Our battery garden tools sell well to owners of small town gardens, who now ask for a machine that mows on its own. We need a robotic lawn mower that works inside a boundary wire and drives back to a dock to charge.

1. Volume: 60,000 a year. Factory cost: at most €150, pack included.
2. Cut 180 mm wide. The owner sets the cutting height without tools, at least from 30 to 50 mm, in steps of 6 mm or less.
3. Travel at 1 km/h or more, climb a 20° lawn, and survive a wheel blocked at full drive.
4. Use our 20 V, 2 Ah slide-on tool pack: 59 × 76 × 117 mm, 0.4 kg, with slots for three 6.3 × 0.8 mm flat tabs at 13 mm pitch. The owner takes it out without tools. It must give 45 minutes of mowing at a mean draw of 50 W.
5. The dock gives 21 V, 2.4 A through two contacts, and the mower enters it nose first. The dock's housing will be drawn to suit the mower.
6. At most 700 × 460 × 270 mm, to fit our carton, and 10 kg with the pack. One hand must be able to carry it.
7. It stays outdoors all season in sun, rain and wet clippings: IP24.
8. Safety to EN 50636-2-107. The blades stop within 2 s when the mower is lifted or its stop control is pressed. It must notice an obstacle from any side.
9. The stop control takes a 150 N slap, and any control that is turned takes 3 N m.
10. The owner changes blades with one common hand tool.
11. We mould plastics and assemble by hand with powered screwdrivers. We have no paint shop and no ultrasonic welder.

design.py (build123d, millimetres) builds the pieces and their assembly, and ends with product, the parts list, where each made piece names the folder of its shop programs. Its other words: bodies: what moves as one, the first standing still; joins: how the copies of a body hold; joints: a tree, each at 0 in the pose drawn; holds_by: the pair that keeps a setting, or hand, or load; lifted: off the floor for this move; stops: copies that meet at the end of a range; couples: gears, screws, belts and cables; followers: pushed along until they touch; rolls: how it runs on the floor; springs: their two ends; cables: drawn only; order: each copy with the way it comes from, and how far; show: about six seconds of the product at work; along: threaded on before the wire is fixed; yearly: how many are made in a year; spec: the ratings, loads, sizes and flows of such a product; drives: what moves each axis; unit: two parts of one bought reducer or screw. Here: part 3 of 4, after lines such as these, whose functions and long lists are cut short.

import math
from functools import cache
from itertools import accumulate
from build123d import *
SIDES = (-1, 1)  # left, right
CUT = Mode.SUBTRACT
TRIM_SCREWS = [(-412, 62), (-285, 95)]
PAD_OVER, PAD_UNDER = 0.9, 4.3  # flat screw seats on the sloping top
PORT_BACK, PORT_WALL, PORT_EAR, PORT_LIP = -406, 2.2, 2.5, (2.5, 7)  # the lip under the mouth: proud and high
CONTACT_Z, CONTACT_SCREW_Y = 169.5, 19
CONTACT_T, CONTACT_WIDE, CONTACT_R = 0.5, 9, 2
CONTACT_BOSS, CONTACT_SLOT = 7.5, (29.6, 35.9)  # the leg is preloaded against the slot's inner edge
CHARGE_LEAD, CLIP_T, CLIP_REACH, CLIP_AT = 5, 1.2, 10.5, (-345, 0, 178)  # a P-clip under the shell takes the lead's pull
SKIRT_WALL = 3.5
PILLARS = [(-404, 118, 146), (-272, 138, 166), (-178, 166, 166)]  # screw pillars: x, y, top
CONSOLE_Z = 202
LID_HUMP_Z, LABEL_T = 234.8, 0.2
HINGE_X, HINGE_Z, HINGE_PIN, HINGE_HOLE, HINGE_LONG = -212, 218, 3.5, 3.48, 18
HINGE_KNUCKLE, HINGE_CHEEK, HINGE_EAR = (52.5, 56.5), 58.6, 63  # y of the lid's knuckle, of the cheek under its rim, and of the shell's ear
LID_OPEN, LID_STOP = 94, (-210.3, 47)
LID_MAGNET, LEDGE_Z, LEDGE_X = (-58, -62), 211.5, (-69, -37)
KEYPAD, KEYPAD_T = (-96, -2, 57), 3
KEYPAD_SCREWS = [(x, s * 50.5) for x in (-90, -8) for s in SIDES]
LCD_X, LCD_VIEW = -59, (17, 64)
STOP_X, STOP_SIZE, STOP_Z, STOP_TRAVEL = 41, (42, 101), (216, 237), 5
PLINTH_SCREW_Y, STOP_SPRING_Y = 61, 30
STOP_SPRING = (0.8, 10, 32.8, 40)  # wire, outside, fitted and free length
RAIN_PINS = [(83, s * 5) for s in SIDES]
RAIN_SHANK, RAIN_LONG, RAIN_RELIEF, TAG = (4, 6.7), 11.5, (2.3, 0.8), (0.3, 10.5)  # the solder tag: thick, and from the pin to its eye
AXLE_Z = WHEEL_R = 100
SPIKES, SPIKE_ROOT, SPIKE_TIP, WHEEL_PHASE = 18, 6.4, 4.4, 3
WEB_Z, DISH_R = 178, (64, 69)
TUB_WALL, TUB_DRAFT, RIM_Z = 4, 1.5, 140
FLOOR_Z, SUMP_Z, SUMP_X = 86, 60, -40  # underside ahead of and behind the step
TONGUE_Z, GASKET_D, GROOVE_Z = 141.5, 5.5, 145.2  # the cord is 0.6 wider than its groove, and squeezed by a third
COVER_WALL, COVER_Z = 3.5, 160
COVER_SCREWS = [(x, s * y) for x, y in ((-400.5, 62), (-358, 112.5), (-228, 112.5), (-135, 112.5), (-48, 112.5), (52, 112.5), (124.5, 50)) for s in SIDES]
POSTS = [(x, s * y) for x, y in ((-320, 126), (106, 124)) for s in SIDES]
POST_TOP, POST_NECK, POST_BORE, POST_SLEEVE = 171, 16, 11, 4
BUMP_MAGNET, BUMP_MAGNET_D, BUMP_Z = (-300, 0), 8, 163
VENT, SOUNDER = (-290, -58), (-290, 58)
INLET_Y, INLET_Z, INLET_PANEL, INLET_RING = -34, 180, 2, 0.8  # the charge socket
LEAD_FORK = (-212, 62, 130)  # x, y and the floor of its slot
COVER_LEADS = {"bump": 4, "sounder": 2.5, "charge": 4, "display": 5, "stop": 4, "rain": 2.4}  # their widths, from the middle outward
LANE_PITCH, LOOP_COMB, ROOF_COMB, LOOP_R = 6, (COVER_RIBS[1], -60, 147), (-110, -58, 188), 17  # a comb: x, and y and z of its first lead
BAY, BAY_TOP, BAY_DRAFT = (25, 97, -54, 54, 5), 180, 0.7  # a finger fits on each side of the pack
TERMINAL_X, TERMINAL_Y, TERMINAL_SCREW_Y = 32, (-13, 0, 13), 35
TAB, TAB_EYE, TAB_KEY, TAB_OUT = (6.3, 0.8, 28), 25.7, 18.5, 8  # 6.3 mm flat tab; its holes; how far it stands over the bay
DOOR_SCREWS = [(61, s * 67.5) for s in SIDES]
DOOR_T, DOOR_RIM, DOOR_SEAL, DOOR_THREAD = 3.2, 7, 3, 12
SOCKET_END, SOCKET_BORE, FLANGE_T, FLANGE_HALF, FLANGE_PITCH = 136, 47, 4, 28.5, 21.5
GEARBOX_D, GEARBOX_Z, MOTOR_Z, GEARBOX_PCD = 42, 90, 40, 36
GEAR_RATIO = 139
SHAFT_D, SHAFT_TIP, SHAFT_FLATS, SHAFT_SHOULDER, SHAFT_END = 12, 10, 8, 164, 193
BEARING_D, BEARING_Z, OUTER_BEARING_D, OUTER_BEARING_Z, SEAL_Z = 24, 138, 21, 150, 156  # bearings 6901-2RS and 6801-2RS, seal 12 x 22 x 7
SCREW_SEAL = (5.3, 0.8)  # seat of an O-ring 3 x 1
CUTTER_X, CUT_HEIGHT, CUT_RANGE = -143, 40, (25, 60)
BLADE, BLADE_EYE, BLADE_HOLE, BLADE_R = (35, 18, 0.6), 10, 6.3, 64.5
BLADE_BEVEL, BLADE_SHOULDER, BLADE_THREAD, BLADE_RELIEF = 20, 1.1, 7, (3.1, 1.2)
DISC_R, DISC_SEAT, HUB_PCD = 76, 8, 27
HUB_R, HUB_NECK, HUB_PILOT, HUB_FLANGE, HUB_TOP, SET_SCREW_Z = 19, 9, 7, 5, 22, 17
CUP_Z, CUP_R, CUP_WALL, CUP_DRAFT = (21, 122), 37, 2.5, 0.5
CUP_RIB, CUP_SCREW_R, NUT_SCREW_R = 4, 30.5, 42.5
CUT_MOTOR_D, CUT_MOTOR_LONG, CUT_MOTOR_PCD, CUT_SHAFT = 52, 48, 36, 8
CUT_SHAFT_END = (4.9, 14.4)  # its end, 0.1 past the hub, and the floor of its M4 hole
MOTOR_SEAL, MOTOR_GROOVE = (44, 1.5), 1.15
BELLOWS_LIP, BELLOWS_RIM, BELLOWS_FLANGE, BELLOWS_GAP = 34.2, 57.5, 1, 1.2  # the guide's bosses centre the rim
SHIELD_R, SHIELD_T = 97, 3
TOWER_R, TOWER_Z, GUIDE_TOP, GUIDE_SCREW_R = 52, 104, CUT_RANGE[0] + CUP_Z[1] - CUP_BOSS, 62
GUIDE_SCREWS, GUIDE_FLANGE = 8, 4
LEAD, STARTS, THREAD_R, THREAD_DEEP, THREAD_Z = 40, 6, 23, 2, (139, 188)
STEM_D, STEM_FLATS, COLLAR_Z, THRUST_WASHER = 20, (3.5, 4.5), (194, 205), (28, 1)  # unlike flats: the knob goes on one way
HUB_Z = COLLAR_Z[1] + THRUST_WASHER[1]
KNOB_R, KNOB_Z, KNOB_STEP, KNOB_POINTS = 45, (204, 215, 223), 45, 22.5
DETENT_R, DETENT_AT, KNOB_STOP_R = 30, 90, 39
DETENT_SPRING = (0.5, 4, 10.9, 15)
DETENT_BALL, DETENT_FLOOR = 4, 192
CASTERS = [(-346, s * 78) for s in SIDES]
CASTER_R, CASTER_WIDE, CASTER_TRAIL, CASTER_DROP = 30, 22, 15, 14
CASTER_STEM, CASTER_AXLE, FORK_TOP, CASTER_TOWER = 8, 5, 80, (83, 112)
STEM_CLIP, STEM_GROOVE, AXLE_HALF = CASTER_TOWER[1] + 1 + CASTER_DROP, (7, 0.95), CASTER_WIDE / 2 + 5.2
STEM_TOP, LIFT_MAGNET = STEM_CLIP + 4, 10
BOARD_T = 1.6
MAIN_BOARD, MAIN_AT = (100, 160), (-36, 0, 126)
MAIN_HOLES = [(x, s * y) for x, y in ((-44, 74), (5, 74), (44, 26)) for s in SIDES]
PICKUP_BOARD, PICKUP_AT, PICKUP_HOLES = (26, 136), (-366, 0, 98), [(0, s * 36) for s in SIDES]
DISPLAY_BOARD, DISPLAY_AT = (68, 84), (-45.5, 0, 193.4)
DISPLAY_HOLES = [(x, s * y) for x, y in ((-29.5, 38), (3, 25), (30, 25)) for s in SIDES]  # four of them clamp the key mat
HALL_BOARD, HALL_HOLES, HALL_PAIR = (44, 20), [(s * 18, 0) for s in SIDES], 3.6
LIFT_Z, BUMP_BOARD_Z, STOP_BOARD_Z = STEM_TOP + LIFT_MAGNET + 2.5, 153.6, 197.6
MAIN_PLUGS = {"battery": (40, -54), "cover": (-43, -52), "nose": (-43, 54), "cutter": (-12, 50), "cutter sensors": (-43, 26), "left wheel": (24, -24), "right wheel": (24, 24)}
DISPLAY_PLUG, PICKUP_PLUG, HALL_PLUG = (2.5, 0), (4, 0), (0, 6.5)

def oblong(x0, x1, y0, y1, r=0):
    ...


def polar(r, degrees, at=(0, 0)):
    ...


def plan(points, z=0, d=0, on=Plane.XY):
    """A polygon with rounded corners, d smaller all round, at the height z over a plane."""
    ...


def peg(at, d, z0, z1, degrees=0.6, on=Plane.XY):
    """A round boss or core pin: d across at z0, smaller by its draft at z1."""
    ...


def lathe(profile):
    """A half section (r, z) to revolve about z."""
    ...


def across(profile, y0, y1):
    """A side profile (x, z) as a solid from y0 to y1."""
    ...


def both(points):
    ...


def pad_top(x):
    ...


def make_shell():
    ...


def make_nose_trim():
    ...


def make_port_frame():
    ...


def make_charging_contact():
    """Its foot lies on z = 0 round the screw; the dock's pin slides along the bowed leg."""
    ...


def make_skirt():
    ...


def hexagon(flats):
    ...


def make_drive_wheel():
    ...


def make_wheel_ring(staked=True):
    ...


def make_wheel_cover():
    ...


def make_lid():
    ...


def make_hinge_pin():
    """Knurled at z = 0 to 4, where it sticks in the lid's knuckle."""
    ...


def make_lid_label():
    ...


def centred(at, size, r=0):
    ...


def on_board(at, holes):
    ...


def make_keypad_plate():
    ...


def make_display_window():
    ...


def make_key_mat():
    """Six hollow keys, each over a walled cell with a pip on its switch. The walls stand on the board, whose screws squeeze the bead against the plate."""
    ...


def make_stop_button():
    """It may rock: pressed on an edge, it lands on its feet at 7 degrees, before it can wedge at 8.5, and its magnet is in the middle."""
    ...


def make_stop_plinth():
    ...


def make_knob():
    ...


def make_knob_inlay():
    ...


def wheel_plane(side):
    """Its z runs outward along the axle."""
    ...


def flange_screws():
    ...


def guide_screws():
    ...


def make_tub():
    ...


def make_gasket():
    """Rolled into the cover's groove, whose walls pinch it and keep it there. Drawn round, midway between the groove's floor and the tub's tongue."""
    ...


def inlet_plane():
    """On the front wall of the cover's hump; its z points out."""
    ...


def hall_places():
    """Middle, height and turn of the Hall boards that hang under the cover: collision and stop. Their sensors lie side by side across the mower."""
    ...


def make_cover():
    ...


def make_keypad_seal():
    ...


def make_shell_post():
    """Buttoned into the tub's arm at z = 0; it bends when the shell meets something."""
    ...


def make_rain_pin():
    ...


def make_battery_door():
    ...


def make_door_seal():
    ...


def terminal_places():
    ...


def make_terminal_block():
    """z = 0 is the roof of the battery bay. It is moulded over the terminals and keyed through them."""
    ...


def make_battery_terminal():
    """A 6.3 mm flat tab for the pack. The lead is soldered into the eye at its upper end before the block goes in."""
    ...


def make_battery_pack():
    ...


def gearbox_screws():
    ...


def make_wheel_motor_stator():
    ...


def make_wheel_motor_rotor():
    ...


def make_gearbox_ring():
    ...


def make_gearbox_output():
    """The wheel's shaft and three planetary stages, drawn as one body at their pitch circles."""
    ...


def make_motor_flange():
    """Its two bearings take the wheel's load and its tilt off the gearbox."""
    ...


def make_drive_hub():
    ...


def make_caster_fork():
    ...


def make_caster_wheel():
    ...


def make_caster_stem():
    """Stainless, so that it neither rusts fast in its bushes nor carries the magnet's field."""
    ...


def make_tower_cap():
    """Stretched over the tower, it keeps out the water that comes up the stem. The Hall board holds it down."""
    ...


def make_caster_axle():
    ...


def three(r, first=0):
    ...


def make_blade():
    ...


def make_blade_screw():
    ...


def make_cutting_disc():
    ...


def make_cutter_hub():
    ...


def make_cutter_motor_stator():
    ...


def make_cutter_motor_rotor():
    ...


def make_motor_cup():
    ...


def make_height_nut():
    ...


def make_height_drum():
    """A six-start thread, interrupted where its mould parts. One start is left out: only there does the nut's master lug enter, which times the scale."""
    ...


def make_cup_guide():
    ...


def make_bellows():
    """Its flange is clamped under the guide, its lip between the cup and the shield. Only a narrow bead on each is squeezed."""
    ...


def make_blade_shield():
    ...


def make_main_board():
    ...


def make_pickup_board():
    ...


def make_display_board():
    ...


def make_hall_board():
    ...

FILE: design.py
def make_lcd():
    with BuildPart() as lcd:
        extrude(plan(centred((0, 0), (LCD_VIEW[0] + 5, LCD_VIEW[1] + 4))), 6.5, dir=(0, 0, 1))
    return lcd.part

# ================================================================ Standard parts
def pan_screw(d, long, head, high, point):
    with BuildPart() as screw:
        tip = [(0.1 * d, -long), (d / 2, -long + 0.8 * d)] if point else [(0.39 * d, -long), (d / 2, -long + 0.12 * d)]
        revolve(lathe([(0, -long), *tip, (d / 2, 0), (head / 2, 0), (head / 2, high, high * 0.55), (0, high)]), Axis.Z)
        for size in ((d * 0.95, d * 0.22), (d * 0.22, d * 0.95)):  # cross recess
            extrude(plan(centred((0, 0), size), high), high * 0.55, dir=(0, 0, -1), mode=CUT)
    return screw.part


def make_tapping_screw(d, long):
    return pan_screw(d, long, 1.9 * d, 0.83 * d, True)


def make_machine_screw(d, long):
    return pan_screw(d, long, *{3: (5.6, 2.4), 4: (8, 3.1)}[d], False)


def make_sleeve(bore, outside, z0, z1, edge=0):
    """Washers, bearing rings, inserts, magnets, pins, and springs drawn as tubes."""
    with BuildPart() as sleeve:
        revolve(lathe([(bore / 2, z0), (outside / 2, z0, edge), (outside / 2, z1, edge), (bore / 2, z1)]), Axis.Z)
    return sleeve.part


def make_spring(wire, outside, fitted, free):
    return make_sleeve(outside - 2 * wire, outside, 0, fitted)


def make_o_ring(bore, cord):
    with BuildPart() as o_ring:
        Torus((bore + cord) / 2, cord / 2)
    return o_ring.part


def make_ball(d):
    with BuildPart() as ball:
        Sphere(d / 2)
    return ball.part


def make_e_clip(groove, outside, thick):
    with BuildPart() as clip:
        add(make_sleeve(groove, outside, 0, thick))
        extrude(plan([(0, -groove * 0.42), (outside, -groove * 0.7), (outside, groove * 0.7), (0, groove * 0.42)]), thick, dir=(0, 0, 1), mode=CUT)
    return clip.part


def make_lock_nut():
    with BuildPart() as nut:
        extrude(plan(hexagon(13)), 6.8, dir=(0, 0, 1))
        add(peg((0, 0), 12.2, 6.8, 9.2, 20))
        Hole(4)
    return nut.part


def make_nut(d, flats, high):
    with BuildPart() as nut:
        extrude(plan(hexagon(flats)), high, dir=(0, 0, 1))
        Hole(d / 2)
    return nut.part


def make_solder_tag():
    thick, eye = TAG
    with BuildPart() as tag:
        add([peg((0, 0), 5.5, 0, thick, 0), peg((eye, 0), 3, 0, thick, 0)])
        extrude(plan(oblong(0, eye, -1.5, 1.5)), thick, dir=(0, 0, 1))
        add([peg((0, 0), 3.2, 0, thick, 0), peg((eye, 0), 1.4, 0, thick, 0)], mode=CUT)
    return tag.part


def make_set_screw():
    with BuildPart() as screw:
        revolve(lathe([(0, -5), (1.55, -5), (2, -4.5), (2, 0), (0, 0)]), Axis.Z)
        extrude(plan(hexagon(2)), 2, dir=(0, 0, -1), mode=CUT)
    return screw.part


def make_thumb_screw():
    with BuildPart() as screw:
        revolve(lathe([(0, -DOOR_THREAD), (1.6, -DOOR_THREAD), (2, 0.4 - DOOR_THREAD), (2, 0), (4, 0), (4, 6), (8, 6, 0.4), (8, 9.5, 0.4), (0, 9.5)]), Axis.Z)
    return screw.part


def make_shaft_seal():
    with BuildPart() as seal:
        revolve(lathe([(10.65, 0), (11, 0.7), (11, 6.3), (10.65, 7), (9.6, 7), (9.6, 2), (8.1, 2), (8.1, 6.6), (7.6, 6.6), (6, 5), (7.4, 2), (7.5, 0)]), Axis.Z)
    return seal.part


def make_bush(bore, outside, long, flange, thick):
    r, big, end = bore / 2, outside / 2, thick - long
    with BuildPart() as bush:
        revolve(lathe([(r, end), (big - 0.3, end), (big, end + 0.6), (big, 0), (flange / 2, 0), (flange / 2, thick), (r + 0.3, thick), (r, thick - 0.3)]), Axis.Z)
    return bush.part


def make_hole_plug():
    with BuildPart() as plug:
        revolve(lathe([(0, 0), (4.9, 0), (4.9, -9.5), (5.45, -9.5), (6.3, -3.8), (5.95, 0), (7.75, 0), (7.75, 1.2), (0, 1.5)]), Axis.Z)
    return plug.part


def make_charge_socket():
    """Shell, insert and solder ends, as one."""
    with BuildPart() as socket:
        revolve(lathe([(0, -15), (2.4, -15), (2.4, -12), (5, -12), (5, 0), (6.5, 0), (6.5, 2.6), (6.1, 3), (4, 3), (4, -4), (0, -4)]), Axis.Z)
    return socket.part


def make_charge_plug():
    """Threaded ring, body and cable gland, as one."""
    with BuildPart() as body:
        revolve(lathe([(0, 0), (3.6, 0), (4, 0.4), (4, 6.5), (5, 6.5), (5, 11), (6.25, 11), (6.25, 33), (5.4, 33), (5.4, 43), (CHARGE_LEAD / 2, 43), (CHARGE_LEAD / 2, 31), (0, 31)]), Axis.Z)
    return body.part


def make_p_clip():
    """Drawn shut. The lead runs along y."""
    r, t = CHARGE_LEAD / 2, CLIP_T
    with BuildPart() as clip:
        add([peg((0, r + t), 2 * (r + t), -5, 5, 0, Plane.XZ), across(oblong(0, CLIP_REACH + 5, 0, 2 * t), -5, 5)])
        add([peg((0, r + t), 2 * r, -5, 5, 0, Plane.XZ), peg((CLIP_REACH, 0), 4.4, 0, 2 * t, 0)], mode=CUT)
    return clip.part


# ================================================================ Places
FLIP = Rot(180, 0, 0)
CUTTER = Pos(CUTTER_X, 0, CUT_HEIGHT)
KNOB = Pos(CUTTER_X, 0, 0) * Rot(0, 0, KNOB_POINTS)
KNOB_RANGE = [(CUT_HEIGHT - h) * 360 / LEAD for h in CUT_RANGE[::-1]]
DRIVES = [wheel_plane(s).location for s in SIDES]
WHEELS = [drive * Rot(0, 0, WHEEL_PHASE) for drive in DRIVES]
CASTER_AXLES = [Pos(x + CASTER_TRAIL, y, CASTER_R) * Rot(90 * s, 0, 0) for (x, y), s in zip(CASTERS, SIDES)]
CONTACTS = [Plane((PORT_BACK + CONTACT_BOSS, s * CONTACT_SCREW_Y, CONTACT_Z), (0, s, 0), (1, 0, 0)).location for s in SIDES]
HALL_BOARDS = [Pos(*at, LIFT_Z) * Rot(0, 0, turn) for at, turn in zip(CASTERS, (0, 180))] + [Pos(*at, z) * Rot(0, 0, turn) * FLIP for at, z, turn in hall_places()]
DETENT = polar(DETENT_R, DETENT_AT, (CUTTER_X, 0))
BALL_Z = DETENT_FLOOR + DETENT_SPRING[2] + 1.3
INLET = inlet_plane().location * Pos(0, 0, INLET_RING)
LEAD_CLIP = Pos(*CLIP_AT) * Rot(0, 0, 90) * FLIP
IN_CLIP = (*CLIP_AT[:2], CLIP_AT[2] - CLIP_T - CHARGE_LEAD / 2)
TAG_Z = CONSOLE_Z - RAIN_SHANK[1] - TAG[0]
TERMINALS = Pos(TERMINAL_X, 0, BAY_TOP + TUB_WALL)
TERMINAL_EYE = BAY_TOP + TUB_WALL + TAB_OUT - TAB[2] + TAB_EYE


def down(places, z, on=Pos()):
    """Screws whose heads bear at z, with their points downward."""
    return [on * Pos(*at, z) for at in places]


def up(places, z, on=Pos()):
    return [place * FLIP for place in down(places, z, on)]


if __name__ == "__main__":
    screw_39, screw_35, screw_29 = make_tapping_screw(3.9, 16), make_tapping_screw(3.5, 13), make_tapping_screw(2.9, 9.5)
    trim_screw, screw_22 = make_tapping_screw(3.5, 16), make_tapping_screw(2.2, 6.5)
    post_screw, flange_screw = make_tapping_screw(3.9, 13), make_tapping_screw(3.9, 32)
    screw_m3, screw_m4, thumb_screw = make_machine_screw(3, 10), make_machine_screw(4, 8), make_thumb_screw()
    magnet, insert, hinge_pin = make_sleeve(0, 6, 0, 3, 0.2), make_sleeve(4, 5, -6, 0), make_hinge_pin()
    washer, wheel_washer, wheel_nut = make_sleeve(4.3, 9, 0, 0.8), make_sleeve(8.4, 24, 0, 2), make_lock_nut()
    inner_ring, outer_ring = make_sleeve(12, 15.8, 0, 6), make_sleeve(15.8, BEARING_D, 0, 6, 0.3)
    thin_inner, thin_outer = make_sleeve(12, 14.9, 0, 5), make_sleeve(14.9, OUTER_BEARING_D, 0, 5, 0.3)
    lift_magnet, solder_tag = make_sleeve(0, 6, 0, LIFT_MAGNET, 0.2), make_solder_tag()
    washer_m3, nut_m3 = make_sleeve(3.2, 7, 0, 0.5), make_nut(3, 5.5, 2.4)
    shaft_seal, flange_ring, screw_ring, tower_cap = make_shaft_seal(), make_o_ring(48, 2), make_o_ring(3, 1), make_tower_cap()
    bush, post_sleeve, post_plug = make_bush(CASTER_STEM, 10, 10, 15, 1), make_bush(4, 5.5, POST_SLEEVE, 9.5, 0.75), make_hole_plug()
    stem_clip, axle_clip, stop_spring = make_e_clip(STEM_GROOVE[0], 14, 0.9), make_e_clip(4, 9, 0.7), make_spring(*STOP_SPRING)
    wheel, wheel_cover, wheel_ring, drive_hub, flange = make_drive_wheel(), make_wheel_cover(), make_wheel_ring(), make_drive_hub(), make_motor_flange()
    stator, rotor, gear_ring, gear_output = make_wheel_motor_stator(), make_wheel_motor_rotor(), make_gearbox_ring(), make_gearbox_output()
    fork, caster_wheel, stem, axle = make_caster_fork(), make_caster_wheel(), make_caster_stem(), make_caster_axle()
    blade, blade_screw, post, rain_pin = make_blade(), make_blade_screw(), make_shell_post(), make_rain_pin()
    contact, terminal, hall_board = make_charging_contact(), make_battery_terminal(), make_hall_board()
    assembly = Compound(children=[
        Pos() * make_tub(),  # Tub-1
        Pos() * make_cover(),  # Cover-1
        Pos() * make_gasket(),  # Gasket-1
        *[place * screw_39 for place in down(COVER_SCREWS, RIM_Z + 3)],  # Cover screw
        INLET * make_charge_socket(),  # Charge socket-1
        INLET * make_sleeve(10, 13, -INLET_RING, 0),  # Socket ring-1
        INLET * Pos(0, 0, -INLET_RING - INLET_PANEL) * FLIP * make_nut(10, 12, 2.5),  # Socket nut-1
        INLET * Pos(0, 0, -3.5) * make_charge_plug(),  # Charge plug-1
        Pos(*SOUNDER, COVER_Z - COVER_WALL) * make_sleeve(0, 23, -5, 0, 0.5),  # Sounder-1
        Pos(*VENT, COVER_Z) * make_sleeve(0, 10, 0, 0.3),  # Vent-1
        Pos() * make_shell(),  # Shell-1
        Pos() * make_nose_trim(),  # Nose trim-1
        Pos() * make_port_frame(),  # Port frame-1
        Pos() * make_skirt(),  # Skirt-1
        *[Pos(x, y, pad_top(x) - PAD_OVER - PAD_UNDER) * FLIP * trim_screw for x, y in both(TRIM_SCREWS)],  # Trim screw
        *[Pos(x, y, top - SKIRT_WALL) * FLIP * screw_39 for x, y, top in both(PILLARS)],  # Skirt screw
        *[place * contact for place in CONTACTS],  # Charging contact
        *[place * Pos(0, 0, CONTACT_T) * screw_29 for place in CONTACTS],  # Contact screw
        LEAD_CLIP * make_p_clip(),  # Lead clip-1
        LEAD_CLIP * Pos(CLIP_REACH, 0, 2 * CLIP_T) * post_screw,  # Clip screw-1
        Pos(*BUMP_MAGNET, BUMP_Z) * make_sleeve(0, BUMP_MAGNET_D, 0, 3, 0.2),  # Collision magnet-1
        *[place * post for place in down(POSTS, RIM_Z)],  # Shell post
        *[place * post_sleeve for place in down(POSTS, POST_TOP - 0.75)],  # Post sleeve
        *[place * washer for place in up(POSTS, POST_TOP - POST_SLEEVE)],  # Post washer
        *[place * post_screw for place in up(POSTS, POST_TOP - POST_SLEEVE - 0.8)],  # Post screw
        *[place * post_plug for place in up(POSTS, RIM_Z - TUB_WALL - 4)],  # Post plug
        *[place * wheel for place in WHEELS],  # Drive wheel
        *[place * wheel_cover for place in WHEELS],  # Wheel cover
        *[place * wheel_ring for place in WHEELS],  # Wheel ring
        *[place * drive_hub for place in WHEELS],  # Drive hub
        *[place * Pos(0, 0, WEB_Z) * wheel_washer for place in WHEELS],  # Wheel washer
        *[place * Pos(0, 0, WEB_Z + 2) * wheel_nut for place in WHEELS],  # Wheel nut
        *[place * gear_output for place in WHEELS],  # Gearbox output
        *[place * gear_ring for place in DRIVES],  # Gearbox housing
        *[place * stator for place in DRIVES],  # Wheel motor stator
        *[place * rotor for place in DRIVES],  # Wheel motor rotor
        *[place * flange for place in DRIVES],  # Motor flange
        *[place * Pos(0, 0, BEARING_Z) * inner_ring for place in DRIVES],  # Wheel bearing inner ring
        *[place * Pos(0, 0, BEARING_Z) * outer_ring for place in DRIVES],  # Wheel bearing outer ring
        *[place * Pos(0, 0, OUTER_BEARING_Z) * thin_inner for place in DRIVES],  # Outboard bearing inner ring
        *[place * Pos(0, 0, OUTER_BEARING_Z) * thin_outer for place in DRIVES],  # Outboard bearing outer ring
        *[place * Pos(0, 0, SEAL_Z + 7) * FLIP * shaft_seal for place in DRIVES],  # Shaft seal
        *[place * Pos(0, 0, SOCKET_END + 0.78) * flange_ring for place in DRIVES],  # Flange O-ring
        *[place * screw_ring for drive in DRIVES for place in down(gearbox_screws(), SOCKET_END + SCREW_SEAL[1] / 2, drive)],  # Screw O-ring
        *[place * screw_m3 for drive in DRIVES for place in down(gearbox_screws(), SOCKET_END + FLANGE_T, drive)],  # Gearbox screw
        *[place * flange_screw for drive in DRIVES for place in down(flange_screws(), SOCKET_END + FLANGE_T, drive)],  # Flange screw
        *[place * bush for place in down(CASTERS, CASTER_TOWER[1]) + up(CASTERS, CASTER_TOWER[0])],  # Caster bush
        *[place * fork for place in down(CASTERS, 0)],  # Caster fork
        *[place * stem for place in down(CASTERS, 0)],  # Caster stem
        *[place * stem_clip for place in down(CASTERS, STEM_CLIP + 0.03)],  # Stem clip
        *[place * lift_magnet for place in down(CASTERS, STEM_TOP)],  # Lift magnet
        *[place * tower_cap for place in down(CASTERS, 0)],  # Tower cap
        *[place * caster_wheel for place in CASTER_AXLES],  # Caster wheel
        *[place * axle for place in CASTER_AXLES],  # Caster axle
        *[place * Pos(0, 0, AXLE_HALF + 0.03) * axle_clip for place in CASTER_AXLES],  # Axle clip
        Pos(CUTTER_X, 0, 0) * make_cup_guide(),  # Cup guide-1
        *[place * screw_35 for place in down(guide_screws(), TOWER_Z + BELLOWS_GAP + GUIDE_FLANGE)],  # Guide screw
        CUTTER * make_bellows(),  # Bellows-1
        CUTTER * make_motor_cup(),  # Motor cup-1
        CUTTER * make_height_nut(),  # Height nut-1
        *[place * screw_29 for place in down(three(NUT_SCREW_R, 60), CUP_Z[1] + 2.5, CUTTER)],  # Nut screw
        CUTTER * Pos(0, 0, CUP_Z[0] + 3 - MOTOR_GROOVE / 2) * make_o_ring(*MOTOR_SEAL),  # Motor O-ring-1
        CUTTER * make_cutter_motor_stator(),  # Cutter motor stator-1
        CUTTER * make_cutter_motor_rotor(),  # Cutter motor rotor-1
        *[place * screw_m4 for place in up(three(CUT_MOTOR_PCD / 2, 60), CUP_Z[0], CUTTER)],  # Motor screw
        CUTTER * make_blade_shield(),  # Blade shield-1
        *[place * screw_35 for place in up(three(CUP_SCREW_R), CUP_Z[0] - SHIELD_T, CUTTER)],  # Shield screw
        CUTTER * make_cutter_hub(),  # Cutter hub-1
        CUTTER * Pos(CUT_SHAFT / 2 + 4.5, 0, SET_SCREW_Z) * Rot(0, 90, 0) * make_set_screw(),  # Set screw-1
        CUTTER * Pos(0, 0, CUT_SHAFT_END[0] - 1) * make_sleeve(4.3, 12, 0, 1),  # Hub washer-1
        CUTTER * Pos(0, 0, CUT_SHAFT_END[0] - 1) * FLIP * screw_m4,  # Hub screw-1
        CUTTER * make_cutting_disc(),  # Cutting disc-1
        *[place * screw_m4 for place in up(three(HUB_PCD / 2, 60), DISC_SEAT - 3, CUTTER)],  # Disc screw
        *[place * insert for place in up(three(BLADE_R), BLADE_SHOULDER, CUTTER)],  # Blade insert
        *[CUTTER * Rot(0, 0, 120 * k) * Pos(BLADE_R, 0, 0) * blade for k in range(3)],  # Blade
        *[place * blade_screw for place in down(three(BLADE_R), 0, CUTTER)],  # Blade screw
        Pos(CUTTER_X, 0, 0) * make_height_drum(),  # Height drum-1
        Pos(CUTTER_X, 0, sum(COLLAR_Z) / 2) * make_o_ring(17, 2),  # Drum O-ring-1
        Pos(CUTTER_X, 0, 0) * make_sleeve(STEM_D + 0.2, THRUST_WASHER[0], COLLAR_Z[1], HUB_Z),  # Thrust washer-1
        KNOB * make_knob(),  # Knob-1
        KNOB * Pos(0, 0, KNOB_Z[1] + 2.5) * screw_35,  # Knob screw-1
        KNOB * Pos(0, 0, KNOB_Z[2] - 0.5) * make_knob_inlay(),  # Knob inlay-1
        Pos(*DETENT, DETENT_FLOOR) * make_spring(*DETENT_SPRING),  # Detent spring-1
        Pos(*DETENT, BALL_Z) * make_ball(DETENT_BALL),  # Detent ball-1
        Pos() * make_lid(),  # Lid-1
        Pos(0, 0, LID_HUMP_Z) * make_lid_label(),  # Lid label-1
        *[Pos(*LID_MAGNET, z) * magnet for z in (LEDGE_Z + 0.2, LEDGE_Z - 3.2)],  # Lid magnet
        *[Pos(HINGE_X, s * HINGE_KNUCKLE[0], HINGE_Z) * Rot(-90 * s, 0, 0) * hinge_pin for s in SIDES],  # Hinge pin
        Pos() * make_keypad_plate(),  # Keypad plate-1
        Pos(0, 0, CONSOLE_Z - 1) * make_keypad_seal(),  # Keypad seal-1
        Pos() * make_key_mat(),  # Key mat-1
        Pos(LCD_X, 0, CONSOLE_Z) * make_display_window(),  # Display window-1
        Pos(LCD_X, 0, DISPLAY_AT[2] + BOARD_T) * make_lcd(),  # LCD-1
        Pos(*DISPLAY_AT) * make_display_board(),  # Display board-1
        *[place * screw_22 for place in up(DISPLAY_HOLES, 0, Pos(*DISPLAY_AT))],  # Display screw
        *[place * screw_29 for place in down(KEYPAD_SCREWS, CONSOLE_Z + KEYPAD_T)],  # Keypad screw
        Pos() * make_stop_button(),  # Stop button-1
        Pos() * make_stop_plinth(),  # Stop plinth-1
        Pos(STOP_X, 0, CONSOLE_Z + STOP_TRAVEL + 0.2) * magnet,  # Stop magnet-1
        *[place * stop_spring for place in down(both([(STOP_X, STOP_SPRING_Y)]), CONSOLE_Z)],  # Stop spring
        *[place * screw_29 for place in down(both([(STOP_X, PLINTH_SCREW_Y)]), CONSOLE_Z + 2.5)],  # Plinth screw
        *[place * rain_pin for place in down(RAIN_PINS, CONSOLE_Z)],  # Rain pin
        *[place * Rot(0, 0, 180) * solder_tag for place in down(RAIN_PINS, TAG_Z)],  # Rain tag
        *[place * washer_m3 for place in up(RAIN_PINS, TAG_Z)],  # Rain washer
        *[place * nut_m3 for place in up(RAIN_PINS, TAG_Z - 0.5)],  # Rain nut
        Pos(*MAIN_AT) * make_main_board(),  # Main board-1
        *[place * screw_29 for place in down(MAIN_HOLES, BOARD_T, Pos(*MAIN_AT))],  # Main board screw
        Pos(*PICKUP_AT) * make_pickup_board(),  # Pickup board-1
        *[place * screw_29 for place in down(PICKUP_HOLES, BOARD_T, Pos(*PICKUP_AT))],  # Pickup screw
        *[place * hall_board for place in HALL_BOARDS],  # Hall board
        *[place * screw_22 for board in HALL_BOARDS for place in down(HALL_HOLES, BOARD_T, board)],  # Hall screw
        TERMINALS * make_terminal_block(),  # Terminal block-1
        *[TERMINALS * place * terminal for place in terminal_places()],  # Battery terminal
        *[place * screw_29 for place in down(both([(TERMINAL_X, TERMINAL_SCREW_Y)]), BAY_TOP + TUB_WALL + 2.5)],  # Terminal screw
        Pos() * make_battery_pack(),  # Battery pack-1
        Pos() * make_battery_door(),  # Battery door-1
        Pos(0, 0, SUMP_Z - DOOR_SEAL + 1) * make_door_seal(),  # Door seal-1
        *[place * insert for place in up(DOOR_SCREWS, SUMP_Z)],  # Door insert
        *[place * thumb_screw for place in up(DOOR_SCREWS, SUMP_Z - DOOR_SEAL + 1 - DOOR_T)],  # Door screw
    ])


# ================================================================ Product
GREEN, BLACK, RED = "#0b4d2c plastic", "#1c1c1e plastic", "#d2232a plastic"
UP, DOWN, AHEAD, ASTERN = [0, 0, 1], [0, 0, -1], [-1, 0, 0], [1, 0, 0]
NAMED_SIDES = [(1, "left", -1), (2, "right", 1)]
FOUR_CORES = ("red", "yellow", "green", "black")
GEARMOTOR = f"brushless motor {GEARBOX_D} mm, 20 V 20 W, with Hall sensors and planetary gearbox {GEAR_RATIO}:1"
CUTTER_MOTOR = f"brushless motor {CUT_MOTOR_D} mm, 20 V 60 W, 2900 rpm, with Hall sensors and sealed ball bearings"
CHARGE_SOCKET = "sealed panel socket M8, keyed, 3 poles, 60 V 3 A, IP67, with nut and sealing ring"


def copies(name, last, first=1):
    return [f"{name}-{k}" for k in range(first, last + 1)]


def made(folder, material, finish, **words):
    return {"folder": folder, "material": material, "finish": finish, **words}


def bought(name, material, finish, grams, **words):
    return {"bought": name, "material": material, "finish": finish, "grams": grams, **words}


def tapped(places, d, pitch, z0, z1, male=False):
    return [{"male": male, "d": d, "pitch": pitch, "from": [*at, z0], "to": [*at, z1]} for at in places]


def put(names, way=None, travel=30, **words):
    return {"put": [names] if isinstance(names, str) else names, **({"from": way, "travel": travel} if way else {}), **words}


def group(name, *steps):
    return {"group": name, "steps": list(steps)}


def hinge(name, on, at, axis, **words):
    return {"name": name, "type": "hinge", "on": on, "moves": name, "at": list(at), "axis": list(axis), **words}


def plug(name, z=MAIN_AT[2] + BOARD_T + 9, aside=0):
    """Where a lead comes down into its plug on the main board, or passes higher over it."""
    x, y = on_board(MAIN_AT, [MAIN_PLUGS[name]])[0]
    return ((x, y + aside, z), DOWN)


def hall_plug(k):
    board = HALL_BOARDS[k]
    return (tuple((board * Pos(HALL_PLUG[0], HALL_PLUG[1] + 2.5, BOARD_T + 1.5)).position), tuple(Plane(board).y_dir))


def lead(d, colour, *way):
    """A cable through (point, direction) on the frame, or (point, direction, body)."""
    return {"d": d, "finish": f"{colour} rubber", "through": [[body[0] if body else "frame", [round(v, 2) for v in at], [round(v, 2) for v in to]] for at, to, *body in way]}


def flat_lead(d, colours, *way):
    """Cores that lie side by side. A third item at a point is their pitch there."""
    sides, hand = [Vector(0, 1, 0)], 1
    for (_, before, *_), (_, to, *_) in zip(way[:1] + way, way):
        side = Vector(-to[1], to[0], 0)
        if not any(before[:2]) and side.dot(sides[-1]) * hand < 0:  # folded back on itself
            hand = -hand
        sides.append(side.normalized() * hand if side.length else Vector(0, math.copysign(1, sides[-1].Y), 0))
    middle = (len(colours) - 1) / 2
    return [lead(d, colour, *((Vector(at) + side * ((k - middle) * (pitch[0] if pitch else d)), to) for (at, to, *pitch), side in zip(way, sides[1:]))) for k, colour in enumerate(colours)]


def round_tower(layer):
    """Through the fork, past the cutter's cup, and over onto its third of the nose's plug."""
    (x, y, floor), end = LEAD_FORK, plug("nose", aside=8 * (layer - 1))
    (x_plug, y_plug, z_plug), z = end[0], floor + 0.8 + 1.3 * layer
    return [((x - 4, y, z), ASTERN), ((x + 4, y, z), ASTERN), ((-135, y, z + 8), ASTERN), ((x_plug - 12, y_plug, z_plug + 11 + layer), ASTERN), (*end, 2)]


def service_loop(name):
    """Forward through the cover's comb, down, back along the tub's left side and over onto the cover's plug: 400 long, so that the cover lies beside the tub."""
    k, (x, y, z) = list(COVER_LEADS).index(name), LOOP_COMB
    y, low, aside = y - LANE_PITCH * k, z - 2 * LOOP_R, 4.2 * (2.5 - k)
    (x_plug, y_plug, _), bend = plug("cover", aside=aside)[0], x - 30
    way = [((x + 6, y, z), AHEAD), ((bend, y, z), AHEAD), ((bend - LOOP_R, y, z - LOOP_R), DOWN), ((bend, y, low), ASTERN), ((-200, y, low), ASTERN)]
    way += [((x_plug - 3 * LOOP_R, y_plug - 10, low + 2), (1, 0.3, 0.15)), ((x_plug - 2 * LOOP_R, y_plug, z - 5), UP), ((x_plug - LOOP_R, y_plug, z + LOOP_R - 3), ASTERN)]
    return way + [plug("cover", z - 3, aside), plug("cover", aside=aside)]


def under_roof(name):
    """From the console forward through the roof's comb, and down into the loop."""
    k, (x, y, z) = list(COVER_LEADS).index(name), ROOF_COMB
    y = y - LANE_PITCH * (k - 3)
    return [((x + 6, y, z), AHEAD), ((x - 4, y, z), AHEAD), ((x - 62, y - 3, LOOP_COMB[2] + 5), (-1, -0.2, -0.4)), *service_loop(name)]


def out_of_cup(y):
    """Up from the motor's side, clear of the drum, and out through the cup's notch."""
    x, top, r = CUTTER_X, CUT_HEIGHT + CUP_Z[1], CUP_R - 6.8
    way = [((x + CUT_MOTOR_D / 2 + 1, y, top - 62), (0.35, 0, 1)), ((x + r, y, top - 44), UP), ((x + r, y, top - 22), UP), ((x + r + 16, y, top - 6), ASTERN)]
    return [(*point, "cutter") for point in way]


def at_inlet(z):
    return (tuple((INLET * Pos(0, 0, z)).position), tuple(-inlet_plane().z_dir))


def drive_steps(n, side, s):
    out, inward, first = [0, s, 0], [0, -s, 0], 4 * n - 3
    return [
        group(
            f"{side} flange", put(f"Motor flange-{n}"), *(put([f"{bearing} bearing {ring} ring-{n}" for ring in ("inner", "outer")], inward) for bearing in ("Outboard", "Wheel")),
            put([f"Flange O-ring-{n}", *copies("Screw O-ring", first + 3, first)], inward),
        ),
        group(  # the inner rings slide onto the shaft with retaining compound; the seal goes in last
            f"{side} drive", put([f"{part}-{n}" for part in ("Gearbox housing", "Gearbox output", "Wheel motor stator", "Wheel motor rotor")]),
            put(f"@{side} flange", out, 70), put(copies("Gearbox screw", first + 3, first), out, 45), put(f"Shaft seal-{n}", out, 45),
        ),
        put(f"@{side} drive", out, 120), put(copies("Flange screw", first + 3, first), out, 45),
    ]


def caster_steps(n, side, s):
    return [
        group(f"{side} caster", put(f"Caster stem-{n}"), put(f"Caster fork-{n}", DOWN), put(f"Lift magnet-{n}", UP), put(f"Caster wheel-{n}", DOWN, 50), put(f"Caster axle-{n}", [0, s, 0], 45), put(f"Axle clip-{n}", AHEAD, 15)),
        put(f"@{side} caster", DOWN, 80), put(f"Stem clip-{n}", path=[[0, -s * 12, 0], [0, 0, 40]]), put(f"Tower cap-{n}", UP, 50),
    ]


def wheel_steps(n, side, s):
    out = [0, s, 0]
    return [
        put(f"Drive hub-{n}", out, 60), group(f"{side} wheel", put(f"Drive wheel-{n}"), put(f"Wheel ring-{n}", out)), put(f"@{side} wheel", out, 70),
        put(f"Wheel washer-{n}", out, 40), put(f"Wheel nut-{n}", out, 40), put(f"Wheel cover-{n}", out, 40),
    ]


def each_side(steps):
    return [step for named in NAMED_SIDES for step in steps(*named)]


product = {
    "name": "Robotic lawn mower, 20 V, 180 mm cut",
    "yearly": 60000,
    "pieces": {
        "Shell": made("shell", "ASA", GREEN),
        "Nose trim": made("nose_trim", "ASA", BLACK),
        "Port frame": made("port_frame", "ASA", BLACK),
        "Skirt": made("skirt", "PP", BLACK),
        "Shell post": made("shell_post", "rubber EPDM", "black rubber"),
        "Charging contact": made("charging_contact", "stainless spring steel 301", "stainless steel", flexible=True),
        "Tub": made("tub", "PP-GF30", BLACK),
        "Cover": made("cover", "ABS", BLACK),
        "Drive wheel": made("drive_wheel", "PP-GF30", BLACK),
        "Wheel cover": made("wheel_cover", "ASA", BLACK),
        "Wheel ring": made("wheel_ring", "ASA", RED, set=True),
        "Drive hub": made("drive_hub", "sintered steel", "blackened steel"),
        "Motor flange": made("motor_flange", "PA6-GF30", BLACK),
        "Caster fork": made("caster_fork", "PA6-GF30", BLACK),
        "Caster wheel": made("caster_wheel", "PP", BLACK),
        "Caster stem": made("caster_stem", "stainless steel 304", "stainless steel"),
        "Caster axle": made("caster_axle", "cold-heading steel C10C", "zinc steel"),
        "Tower cap": made("tower_cap", "rubber EPDM", "black rubber"),
        "Cup guide": made("cup_guide", "PA6", BLACK),
        "Bellows": made("bellows", "rubber EPDM", "black rubber"),
        "Motor cup": made("motor_cup", "PA6-GF30", BLACK),
        "Height nut": made("height_nut", "PA6", BLACK),
        "Height drum": made("height_drum", "acetal (POM)", "white plastic"),
        "Blade shield": made("blade_shield", "PP", BLACK),
        "Cutter hub": made("cutter_hub", "aluminium 6061-T6", "aluminium"),
        "Cutting disc": made("cutting_disc", "PA6-GF30", BLACK),
        "Blade": made("blade", "stainless steel 420", "stainless steel"),
        "Blade screw": made("blade_screw", "bolt steel 23MnB4", "zinc steel"),
        "Knob": made("knob", "ABS", RED),
        "Knob inlay": made("knob_inlay", "PC", BLACK),
        "Detent spring": made("detent_spring", "stainless steel 304", "stainless steel"),
        "Lid": made("lid", "PC", "clear"),
        "Hinge pin": made("hinge_pin", "stainless steel 304", "stainless steel"),
        "Lid label": made("lid_label", "PET", BLACK),
        "Keypad plate": made("keypad_plate", "ABS", BLACK),
        "Keypad seal": made("keypad_seal", "foam", "black rubber"),
        "Key mat": made("key_mat", "rubber EPDM", "#2e7a52 rubber"),
        "Display window": made("display_window", "PC", "clear"),
        "Stop button": made("stop_button", "ASA", RED),
        "Stop plinth": made("stop_plinth", "ASA", BLACK),
        "Stop spring": made("stop_spring", "stainless steel 304", "stainless steel"),
        "Rain pin": made("rain_pin", "stainless steel 304", "stainless steel"),
        "Terminal block": made("terminal_block", "PA6-GF30 V0", BLACK),
        "Battery terminal": made("battery_terminal", "brass C260", "tin"),
        "Battery door": made("battery_door", "PA6-GF30", BLACK),
        "Door seal": made("door_seal", "foam", "black rubber"),
        "Main board": made("main_board", "FR4", "green plastic"),
        "Pickup board": made("pickup_board", "FR4", "green plastic"),
        "Display board": made("display_board", "FR4", "green plastic"),
        "Hall board": made("hall_board", "FR4", "green plastic"),
        "Gearbox housing": bought(GEARMOTOR, "steel", "steel", 150, threads=tapped(gearbox_screws(), 3, 0.5, SOCKET_END, SOCKET_END - 7.5)),
        "Gearbox output": bought(GEARMOTOR, "steel", "steel", 190, threads=tapped([(0, 0)], 8, 1.25, WEB_Z - 1, SHAFT_END, True)),
        "Wheel motor stator": bought(GEARMOTOR, "steel", "black paint", 230),
        "Wheel motor rotor": bought(GEARMOTOR, "steel", "steel", 70),
        "Cutter motor stator": bought(CUTTER_MOTOR, "steel", "aluminium", 340, threads=tapped(three(CUT_MOTOR_PCD / 2, 60), 4, 0.7, CUP_Z[0] + 3, CUP_Z[0] + 10)),

        "Cutter motor rotor": bought(CUTTER_MOTOR, "steel", "steel", 140, threads=tapped([(0, 0)], 4, 0.7, *CUT_SHAFT_END)),
        "Battery pack": bought("lithium-ion battery pack 20 V 2 Ah, slide-on, five cells in a case, with protection and thermistor", "ABS", BLACK, 400),
        "LCD": bought("chip-on-glass LCD 16 x 2 with backlight, I2C, 3.3 V, 68 x 22", "glass", "#8fa08a plastic", 12),
        "Wheel bearing inner ring": bought("sealed ball bearing 6901-2RS, 12 x 24 x 6", "steel", "steel", 3),
        "Wheel bearing outer ring": bought("sealed ball bearing 6901-2RS, 12 x 24 x 6", "steel", "steel", 7),
        "Outboard bearing inner ring": bought("sealed ball bearing 6801-2RS, 12 x 21 x 5", "steel", "steel", 2),
        "Outboard bearing outer ring": bought("sealed ball bearing 6801-2RS, 12 x 21 x 5", "steel", "steel", 4),
        "Gasket": bought(f"closed-cell EPDM sponge cord {GASKET_D} mm, cut to 1370, ends bonded", "foam", "grey rubber", 16),
        "Shaft seal": bought("rotary shaft seal 12 x 22 x 7, type A, nbr", "rubber NBR", "black rubber", 4.1),
        "Caster bush": bought("flanged plain bush 8 x 10 x 10, flange 15, acetal", "acetal (POM)", "dark grey plastic", 0.55),
        "Post sleeve": bought("flanged plain bush 4 x 5.5 x 4, flange 9.5, plastic", "PA6", "dark grey plastic", 0.12),
        "Post plug": bought("hole plug 12 mm, flat head 15.5, panel 0.8 to 3.2", "PA6", BLACK, 0.64),
        "Charge socket": bought(CHARGE_SOCKET, "brass", "nickel", 6.1, threads=tapped([(0, 0)], 10, 0.75, 0, -12, True) + tapped([(0, 0)], 8, 1, 3, -4)),
        "Socket ring": bought(CHARGE_SOCKET, "rubber EPDM", "black rubber", 0.1),
        "Socket nut": bought(CHARGE_SOCKET, "brass", "nickel", 1, threads=tapped([(0, 0)], 10, 0.75, 0, 2.5)),
        "Charge plug": bought("sealed cable plug M8, keyed, 3 poles, 60 V 3 A, IP67, straight", "PA6", BLACK, 5.9, threads=tapped([(0, 0)], 8, 1, 0, 6.5, True)),
        "Lead clip": bought("nylon P-clip 5 mm, 10 wide, M4, black", "PA6", BLACK, 0.6),
        "Rain tag": bought("solder tag M3, straight", "brass", "tin", 0.1),
        "Thrust washer": bought("shim ring 20 x 28 x 1, stainless, DIN 988", "stainless steel 304", "stainless steel", 2.4),
        "Sounder": bought("piezo sounder 23 x 5 with leads, sealed face IP67, to 30 V", "ABS", BLACK, 3),
        "Hub washer": bought("large or penny washer ISO7093 M4, 12 x 1, zinc steel", "steel", "zinc steel", 0.77),
        "Detent ball": bought("stainless ball 4 mm", "stainless steel 420", "stainless steel", 0.26),
        "Vent": bought("self-adhesive vent membrane 10 mm on a polyester carrier", "PET", "white plastic", 0.1),
        "Wheel washer": bought("large or penny washer ISO7093 M8, 24 x 2, zinc steel", "steel", "zinc steel", 6.2),
        "Door screw": bought(f"knurled thumb screw M4 x {DOOR_THREAD}, with collar, head 16 x 9.5", "steel", "zinc steel", 8.7, threads=tapped([(0, 0)], 4, 0.7, 0, -DOOR_THREAD, True)),
        **{name: {"bought": size} for size, names in {
            "TAPPING 3.9x32": ("Flange screw",),
            "TAPPING 3.9x16": ("Cover screw", "Skirt screw"),
            "TAPPING 3.9x13": ("Post screw", "Clip screw"),
            "TAPPING 3.5x16": ("Trim screw",),
            "TAPPING 3.5x13": ("Guide screw", "Shield screw", "Knob screw"),
            "TAPPING 2.9x9.5": ("Contact screw", "Nut screw", "Keypad screw", "Plinth screw", "Main board screw", "Pickup screw", "Terminal screw"),
            "TAPPING 2.2x6.5": ("Display screw", "Hall screw"),
            "ISO7045 M3x10": ("Gearbox screw",),
            "ISO7045 M4x8": ("Motor screw", "Disc screw", "Hub screw"),
            "ISO4026 M4x5": ("Set screw",),
            "ISO7040 M8": ("Wheel nut",),
            "ISO4032 M3": ("Rain nut",),
            "ISO7089 M4": ("Post washer",),
            "ISO7089 M3": ("Rain washer",),
            "INSERT M4x6": ("Blade insert", "Door insert"),
            "DIN6799 7": ("Stem clip",),
            "DIN6799 4": ("Axle clip",),
            "ORING 48x2": ("Flange O-ring",),
            "ORING 17x2": ("Drum O-ring",),
            "ORING 44x1.5": ("Motor O-ring",),
            "ORING 3x1": ("Screw O-ring",),
            "MAGNET 6x3": ("Lid magnet", "Stop magnet"),
            "MAGNET 6x10": ("Lift magnet",),
            "MAGNET 8x3": ("Collision magnet",),
        }.items() for name in names},
    },
    "bodies": {
        "frame": ["Tub-1"],
        **{f"{side} {body}": [f"{part}-{n}" for part in parts] for n, side, _ in NAMED_SIDES for body, parts in {
            "wheel": ("Drive wheel", "Wheel cover", "Wheel ring", "Drive hub", "Wheel washer", "Wheel nut", "Gearbox output", "Wheel bearing inner ring", "Outboard bearing inner ring"),
            "rotor": ("Wheel motor rotor",),
            "caster": ("Caster fork", "Caster stem", "Stem clip", "Lift magnet", "Caster axle", "Axle clip"),
            "caster wheel": ("Caster wheel",),
        }.items()},
        "cutter": ["Motor cup-1", "Height nut-1", "Cutter motor stator-1", "Motor O-ring-1", "Blade shield-1", *copies("Nut screw", 3), *copies("Motor screw", 3), *copies("Shield screw", 3)],
        "disc": ["Cutting disc-1", "Cutter hub-1", "Cutter motor rotor-1", "Set screw-1", "Hub washer-1", "Hub screw-1", *copies("Disc screw", 3), *copies("Blade insert", 3), *copies("Blade screw", 3)],
        **{f"blade {n}": [f"Blade-{n}"] for n in (1, 2, 3)},
        "knob": ["Knob-1", "Height drum-1", "Knob screw-1", "Knob inlay-1", "Drum O-ring-1", "Thrust washer-1"],
        "detent": ["Detent ball-1"],
        "lid": ["Lid-1", "Lid label-1", "Lid magnet-1", *copies("Hinge pin", 2)],
        "stop button": ["Stop button-1", "Stop magnet-1"],
    },
    "joins": [
        *([f"{a}-{n}", f"{b}-{n}", how] for n in (1, 2) for a, b, how in (
            ("Wheel ring", "Drive wheel", "stake"), ("Wheel cover", "Drive wheel", "snap"), ("Wheel bearing inner ring", "Gearbox output", "glue"),
            ("Outboard bearing inner ring", "Gearbox output", "glue"), ("Outboard bearing outer ring", "Motor flange", "press"),
            ("Wheel bearing outer ring", "Motor flange", "press"), ("Shaft seal", "Motor flange", "press"), ("Caster fork", "Caster stem", "overmould"),
            ("Caster axle", "Caster fork", "press"), ("Lift magnet", "Caster stem", "glue"), ("Stem clip", "Caster stem", "snap"), ("Axle clip", "Caster axle", "snap"),
        )),
        *([copy, "Tub-1", "press"] for copy in copies("Caster bush", 4) + copies("Tower cap", 2)),
        *([copy, "Tub-1", "snap"] for copy in copies("Shell post", 4)),
        *([f"Post plug-{n}", f"Shell post-{n}", "press"] for n in (1, 2, 3, 4)),
        *([copy, "Lid-1", "press"] for copy in copies("Hinge pin", 2)),
        *(["Cover-1", copy, "overmould"] for copy in copies("Rain pin", 2)),
        *([copy, "Tub-1", "press"] for copy in copies("Door insert", 2)),
        *([copy, "Cutting disc-1", "press"] for copy in copies("Blade insert", 3)),
        *(["Terminal block-1", copy, "overmould"] for copy in copies("Battery terminal", 3)),
        ["Lid magnet-1", "Lid-1", "glue"], ["Lid magnet-2", "Shell-1", "glue"], ["Stop magnet-1", "Stop button-1", "glue"], ["Collision magnet-1", "Shell-1", "glue"],
        ["Lid label-1", "Lid-1", "glue"], ["Knob inlay-1", "Knob-1", "glue"], ["Display window-1", "Keypad plate-1", "glue"], ["Vent-1", "Cover-1", "glue"],
        ["Door seal-1", "Battery door-1", "glue"], ["LCD-1", "Display board-1", "solder"], ["Sounder-1", "Cover-1", "glue"],
    ],
    "joints": [
        *(joint for (n, side, s), (x, y) in zip(NAMED_SIDES, CASTERS) for joint in (
            hinge(f"{side} wheel", "frame", (0, s * WEB_Z, AXLE_Z), (0, -1, 0)),
            hinge(f"{side} rotor", "frame", (0, s * GEARBOX_Z, AXLE_Z), (0, -1, 0)),
            {**hinge(f"{side} caster", "frame", (x, y, CASTER_TOWER[0]), UP), "type": "turn-slide", "range": {"slide": [-CASTER_DROP, 0]}, "lifted": True, "holds_by": "load"},
            hinge(f"{side} caster wheel", f"{side} caster", (x + CASTER_TRAIL, y, CASTER_R), (0, -1, 0)),
        )),
        hinge("knob", "frame", (CUTTER_X, 0, CONSOLE_Z), UP, range=KNOB_RANGE, holds_by=["Detent ball-1", "Knob-1"]),
        {**hinge("cutter", "frame", (CUTTER_X, 0, GUIDE_TOP), UP), "type": "slide", "range": [h - CUT_HEIGHT for h in CUT_RANGE]},
        {**hinge("detent", "frame", (*DETENT, BALL_Z), UP), "type": "slide", "range": [-1.5, 0]},
        hinge("disc", "cutter", (CUTTER_X, 0, CUT_HEIGHT), UP),
        *(hinge(f"blade {k + 1}", "disc", (*polar(BLADE_R, 120 * k, (CUTTER_X, 0)), CUT_HEIGHT), UP, holds_by="load") for k in range(3)),
        hinge("lid", "frame", (HINGE_X, 0, HINGE_Z), (0, -1, 0), range=[0, LID_OPEN], holds_by="hand"),  # two magnets keep it shut, its weight keeps it open
        {**hinge("stop button", "frame", (STOP_X, 0, STOP_Z[0]), DOWN), "type": "slide", "range": [0, STOP_TRAVEL]},
    ],
    "stops": [
        *({"joint": "lid", "at": at, "between": ["Lid-1", "Shell-1"]} for at in (0, LID_OPEN)),
        *({"joint": "knob", "at": at, "between": ["Knob-1", "Cover-1"]} for at in KNOB_RANGE),
        {"joint": "cutter", "at": CUT_RANGE[0] - CUT_HEIGHT, "between": ["Motor cup-1", "Cup guide-1"]},
        {"joint": "cutter", "at": CUT_RANGE[1] - CUT_HEIGHT, "between": ["Height nut-1", "Height drum-1"]},
        {"joint": "stop button", "at": 0, "between": ["Stop button-1", "Stop plinth-1"]},
        {"joint": "stop button", "at": STOP_TRAVEL, "between": ["Stop button-1", "Cover-1"]},
    ],
    "couples": [
        *({"follows": f"{side} rotor", "drive": f"{side} wheel", "ratio": GEAR_RATIO, "between": [f"Wheel motor rotor-{n}", f"Gearbox output-{n}"], "unit": True} for n, side, _ in NAMED_SIDES),
        {"follows": "cutter", "drive": "knob", "ratio": -LEAD / 360, "between": ["Height nut-1", "Height drum-1"], "starts": STARTS},
    ],
    "followers": [{"joint": "detent", "between": ["Detent ball-1", "Knob-1"], "toward": 1}],
    "springs": [
        {"copy": "Detent spring-1", "from": ["frame", [*DETENT, DETENT_FLOOR]], "to": ["detent", [*DETENT, DETENT_FLOOR + DETENT_SPRING[2]]]},
        *({"copy": f"Stop spring-{n}", "from": ["frame", [STOP_X, s * STOP_SPRING_Y, CONSOLE_Z]], "to": ["stop button", [STOP_X, s * STOP_SPRING_Y, CONSOLE_Z + STOP_SPRING[2]]]} for n, _, s in NAMED_SIDES),
        {"copy": "Bellows-1", "from": ["frame", [CUTTER_X, 0, TOWER_Z]], "to": ["cutter", [CUTTER_X, 0, CUT_HEIGHT + CUP_Z[0]]]},
    ],
    "drives": [
        *({"joint": f"{side} wheel", "by": [f"Wheel motor stator-{n}", f"Wheel motor rotor-{n}"], "rated": 3.5, "peak": 7, "speed": 186} for n, side, _ in NAMED_SIDES),
        {"joint": "disc", "by": ["Cutter motor stator-1", "Cutter motor rotor-1"], "rated": 0.15, "peak": 0.3, "speed": 17400},
    ],
    "rolls": {"along": AHEAD, "wheels": [[f"{side} {joint}", f"{piece}-{n}"] for n, side, _ in NAMED_SIDES for joint, piece in (("wheel", "Drive wheel"), ("caster wheel", "Caster wheel"))]},
    # Rails: 20 V from the pack through a 10 A fuse and the main switch, a MOSFET that the first key closes and the controller holds or opens
    # (long press, or a low pack): 2.5 A mean, 5 A with all motors at their rating and 10 A peak. 21 V 2.4 A from the dock's contacts through
    # a diode, a shunt and the charge switch. 5 V 0.3 A from a step-down converter that either of them feeds, so the dock wakes a flat mower;
    # 3.3 V 0.15 A for logic and sensors.
    # Left and right wheel motor: one L6235 each, limited to 2.1 A (7 N m), and an 8-core lead for phases and Hall sensors.
    # Cutter motor: a DRV8306 with six MOSFETs, 2.7 A rated and limited to 5.5 A, a 3-core lead on an 8 A plug, and a 5-core lead for its Hall sensors.
    # Stop button: either channel of its Hall board, or a dead supply on its lead, clears a latch that shorts the windings of all three motors
    # without the controller. The controller reads both channels, and sets the latch again only on a key. It brakes too on a lift or a tilt.
    # The nose's leads (pickup coils, both lift boards) share one 12-pole plug, and the cover's (collision and stop boards, keys and LCD,
    # rain pins, sounder, charge socket) one 26-pole plug; no sensor's or supply's plug fits another socket. A round lead is a sheath with all its cores.
    "cables": [
        *(lead(
            4, "black", ((0, s * MOTOR_Z, AXLE_Z), (0, -s, 0)), ((4, s * 7, MAIN_AT[2]), UP), ((4, s * 7, 146), UP), ((-4, s * 15.5, 160), (-1, s, 0)),
            plug(f"{side} wheel", 146), plug(f"{side} wheel"),
        ) for _, side, s in NAMED_SIDES),
        lead(5, "black", *out_of_cup(-2), ((-66, 6, 170), (1, 0.7, 0.3)), ((-50, 34, 169), (0.15, 1, -0.45)), plug("cutter", 149), plug("cutter")),
        lead(3, "grey", *out_of_cup(2.5), ((-77, 8, 166), (0.6, 0.5, 0.7)), ((-75, 21, 168), (-0.3, 1, -0.6)), plug("cutter sensors", 152), plug("cutter sensors")),
        *flat_lead(
            2.2, ("black", "white", "red"), ((TERMINAL_X + 0.6, 0, TERMINAL_EYE), AHEAD, TERMINAL_Y[2]), ((17, 0, TERMINAL_EYE - 1), (-1, 0, -0.4), 11),
            (*plug("battery", 152), 3.96), (*plug("battery"), 3.96),
        ),
        # The shell's lead is 280 long from clip to plug, and is screwed on while the shell is still 200 up
        *flat_lead(1.8, ("red", "black"), ((-389, 0, CONTACT_Z), ASTERN, 24.7), ((-372, 0, CONTACT_Z + 0.5), ASTERN, 20), (IN_CLIP, ASTERN)),
        lead(
            CHARGE_LEAD, "black", (IN_CLIP, ASTERN), ((-336, 0, IN_CLIP[2]), ASTERN), ((-312, -28, 165), (0.3, -1, -0.1)), ((-309, -62, 164), (0, -1, 0)), ((-338, -90, 164), AHEAD),
            ((-366, -62, 165), (0, 1, 0.1)), ((-338, -34, 174), (1, 0, 0.25)), at_inlet(50), at_inlet(28),
        ),
        *flat_lead(1.1, FOUR_CORES, ((*on_board(PICKUP_AT, [PICKUP_PLUG])[0], PICKUP_AT[2] + BOARD_T + 7), UP, 2), ((-335, 15, 126), (1, 0.5, 0)), *round_tower(0)),
        *flat_lead(1, FOUR_CORES, hall_plug(0), ((-340, 0, 141), (0.25, 1, -0.1)), ((-290, 56, 134), (1, 0.15, 0)), *round_tower(1)),
        *flat_lead(1, FOUR_CORES, hall_plug(1), ((-326, 54, 143), ASTERN), *round_tower(2)),
        *flat_lead(COVER_LEADS["bump"] / 4, FOUR_CORES, hall_plug(2), ((-258, -3, 147), (1, -0.1, 0)), ((-231, -32, 147), (0, -1, 0)), *service_loop("bump")),
        lead(
            COVER_LEADS["sounder"], "black", ((SOUNDER[0] + 11.5, SOUNDER[1], COVER_Z - 7), (1, 0, -0.3)), ((-258, 56, 146), (1, -0.2, 0)), ((-225, 15, 147), (0, -1, 0)),
            ((-225, -35, 147), (0, -1, 0)), *service_loop("sounder"),
        ),
        lead(COVER_LEADS["charge"], "black", at_inlet(-15), ((-207, -47, 166), (0, -1, -1)), ((-226, -67, 149), (-1, -0.4, -0.2)), *service_loop("charge")),
        *flat_lead(  # two leads of five cores
            COVER_LEADS["display"] / 2, ("grey", "black"), ((*on_board(DISPLAY_AT, [DISPLAY_PLUG])[0], DISPLAY_AT[2] - 6), DOWN), ((-43, -19, 169), (0, -1, 0)), ((-60, -49, 178), (-1, -0.7, 0.35)),
            *under_roof("display"),
        ),
        *flat_lead(COVER_LEADS["stop"] / 4, FOUR_CORES, hall_plug(3), ((63, -14, 192), (0, -1, -0.15)), ((63, -44, 188), (0, -1, 0)), ((43, -64, 188), AHEAD), *under_roof("stop")),
        *flat_lead(
            COVER_LEADS["rain"] / 2, ("blue", "blue"), ((RAIN_PINS[0][0] - TAG[1], 0, TAG_Z), (-1, 0, -1), 2 * RAIN_PINS[1][1]), ((68, -16, 188), (0, -1, 0), 3), ((68, -46, 188), (0, -1, 0)),
            ((44, -70, 188), AHEAD), *under_roof("rain"),
        ),
    ],
    "order": [
        put("Tub-1"), put(copies("Caster bush", 2), UP, 50), put(copies("Caster bush", 4, 3) + copies("Door insert", 2), DOWN), put(copies("Shell post", 4), UP),
        *each_side(drive_steps),
        group(
            "cutter", put("Motor cup-1"), put("Motor O-ring-1", UP, 110), put(["Cutter motor stator-1", "Cutter motor rotor-1"], UP, 130), put(copies("Motor screw", 3), DOWN),
            put("Cutter hub-1", DOWN), put("Set screw-1", ASTERN, 45), put("Hub washer-1", DOWN), put("Hub screw-1", DOWN),
            put("Cup guide-1", DOWN, 110), put("Bellows-1", DOWN, 80),
            put("Height nut-1", UP), put(copies("Nut screw", 3), UP), put("Height drum-1", UP, 40, lead=LEAD, at=[CUTTER_X, 0, 0]), put("Drum O-ring-1", UP),
        ),
        put("@cutter", UP, 150), put(copies("Guide screw", GUIDE_SCREWS), UP, 60),
        *each_side(caster_steps),
        put(["Main board-1", "Pickup board-1", *copies("Hall board", 2)], UP, 110), put(copies("Main board screw", 6) + copies("Pickup screw", 2) + copies("Hall screw", 4), UP, 60),
        group("terminals", put(copies("Battery terminal", 3)), put("Terminal block-1", UP, 35)), put("@terminals", UP), put(copies("Terminal screw", 2), UP),
        group("keypad", put("Keypad plate-1"), put(["Display window-1", "Key mat-1"], DOWN), group("display", put("Display board-1"), put("LCD-1", UP)), put("@display", DOWN), put(copies("Display screw", 6), DOWN)),
        group("button", put("Stop button-1"), put("Stop magnet-1", DOWN)),
        group(
            "cover", put(copies("Rain pin", 2)), put("Cover-1", DOWN, 45), put(["Gasket-1", "Sounder-1", *copies("Hall board", 4, 3)], DOWN, 70), put(copies("Hall screw", 8, 5), DOWN, 70),
            *(put(copies(f"Rain {part}", 2), DOWN, 70) for part in ("tag", "washer", "nut")),
            put(["Charge socket-1", "Socket ring-1"], list(inlet_plane().z_dir)), put("Socket nut-1", path=[list(inlet_plane().z_dir * -14), [0, 0, -60]]),
            put(["Vent-1", "Keypad seal-1", *copies("Stop spring", 2)], UP), put("@keypad", UP), put(copies("Keypad screw", 4), UP),
            put("@button", UP, 40), put("Stop plinth-1", UP, 40), put(copies("Plinth screw", 2), UP, 40),
        ),
        # The cover's plug goes in while it lies beside the tub. A nest holds the cup up from below until the knob is on, and the drum stands on the nut
        put("@cover", UP, 90), put(copies("Cover screw", 14), UP),
        put("Detent spring-1", UP), put("Detent ball-1", UP), put("Thrust washer-1", UP), put("Knob-1", UP), put("Knob screw-1", UP), put("Knob inlay-1", UP),
        group("lid", put("Lid-1"), put("Lid magnet-1", DOWN), put("Lid label-1", UP)),
        put("Blade shield-1", DOWN, 70), put(copies("Shield screw", 3), DOWN, 60),
        group("disc", put("Cutting disc-1"), put(copies("Blade insert", 3), DOWN), put(copies("Blade", 3), DOWN), put(copies("Blade screw", 3), DOWN)), put("@disc", DOWN, 60), put(copies("Disc screw", 3), DOWN),
        group("port", put("Port frame-1"), *(put(f"Charging contact-{n}", path=[[0, s * 5.6, 0], [45, 0, 0]]) for n, _, s in NAMED_SIDES), put(copies("Contact screw", 2), ASTERN)),
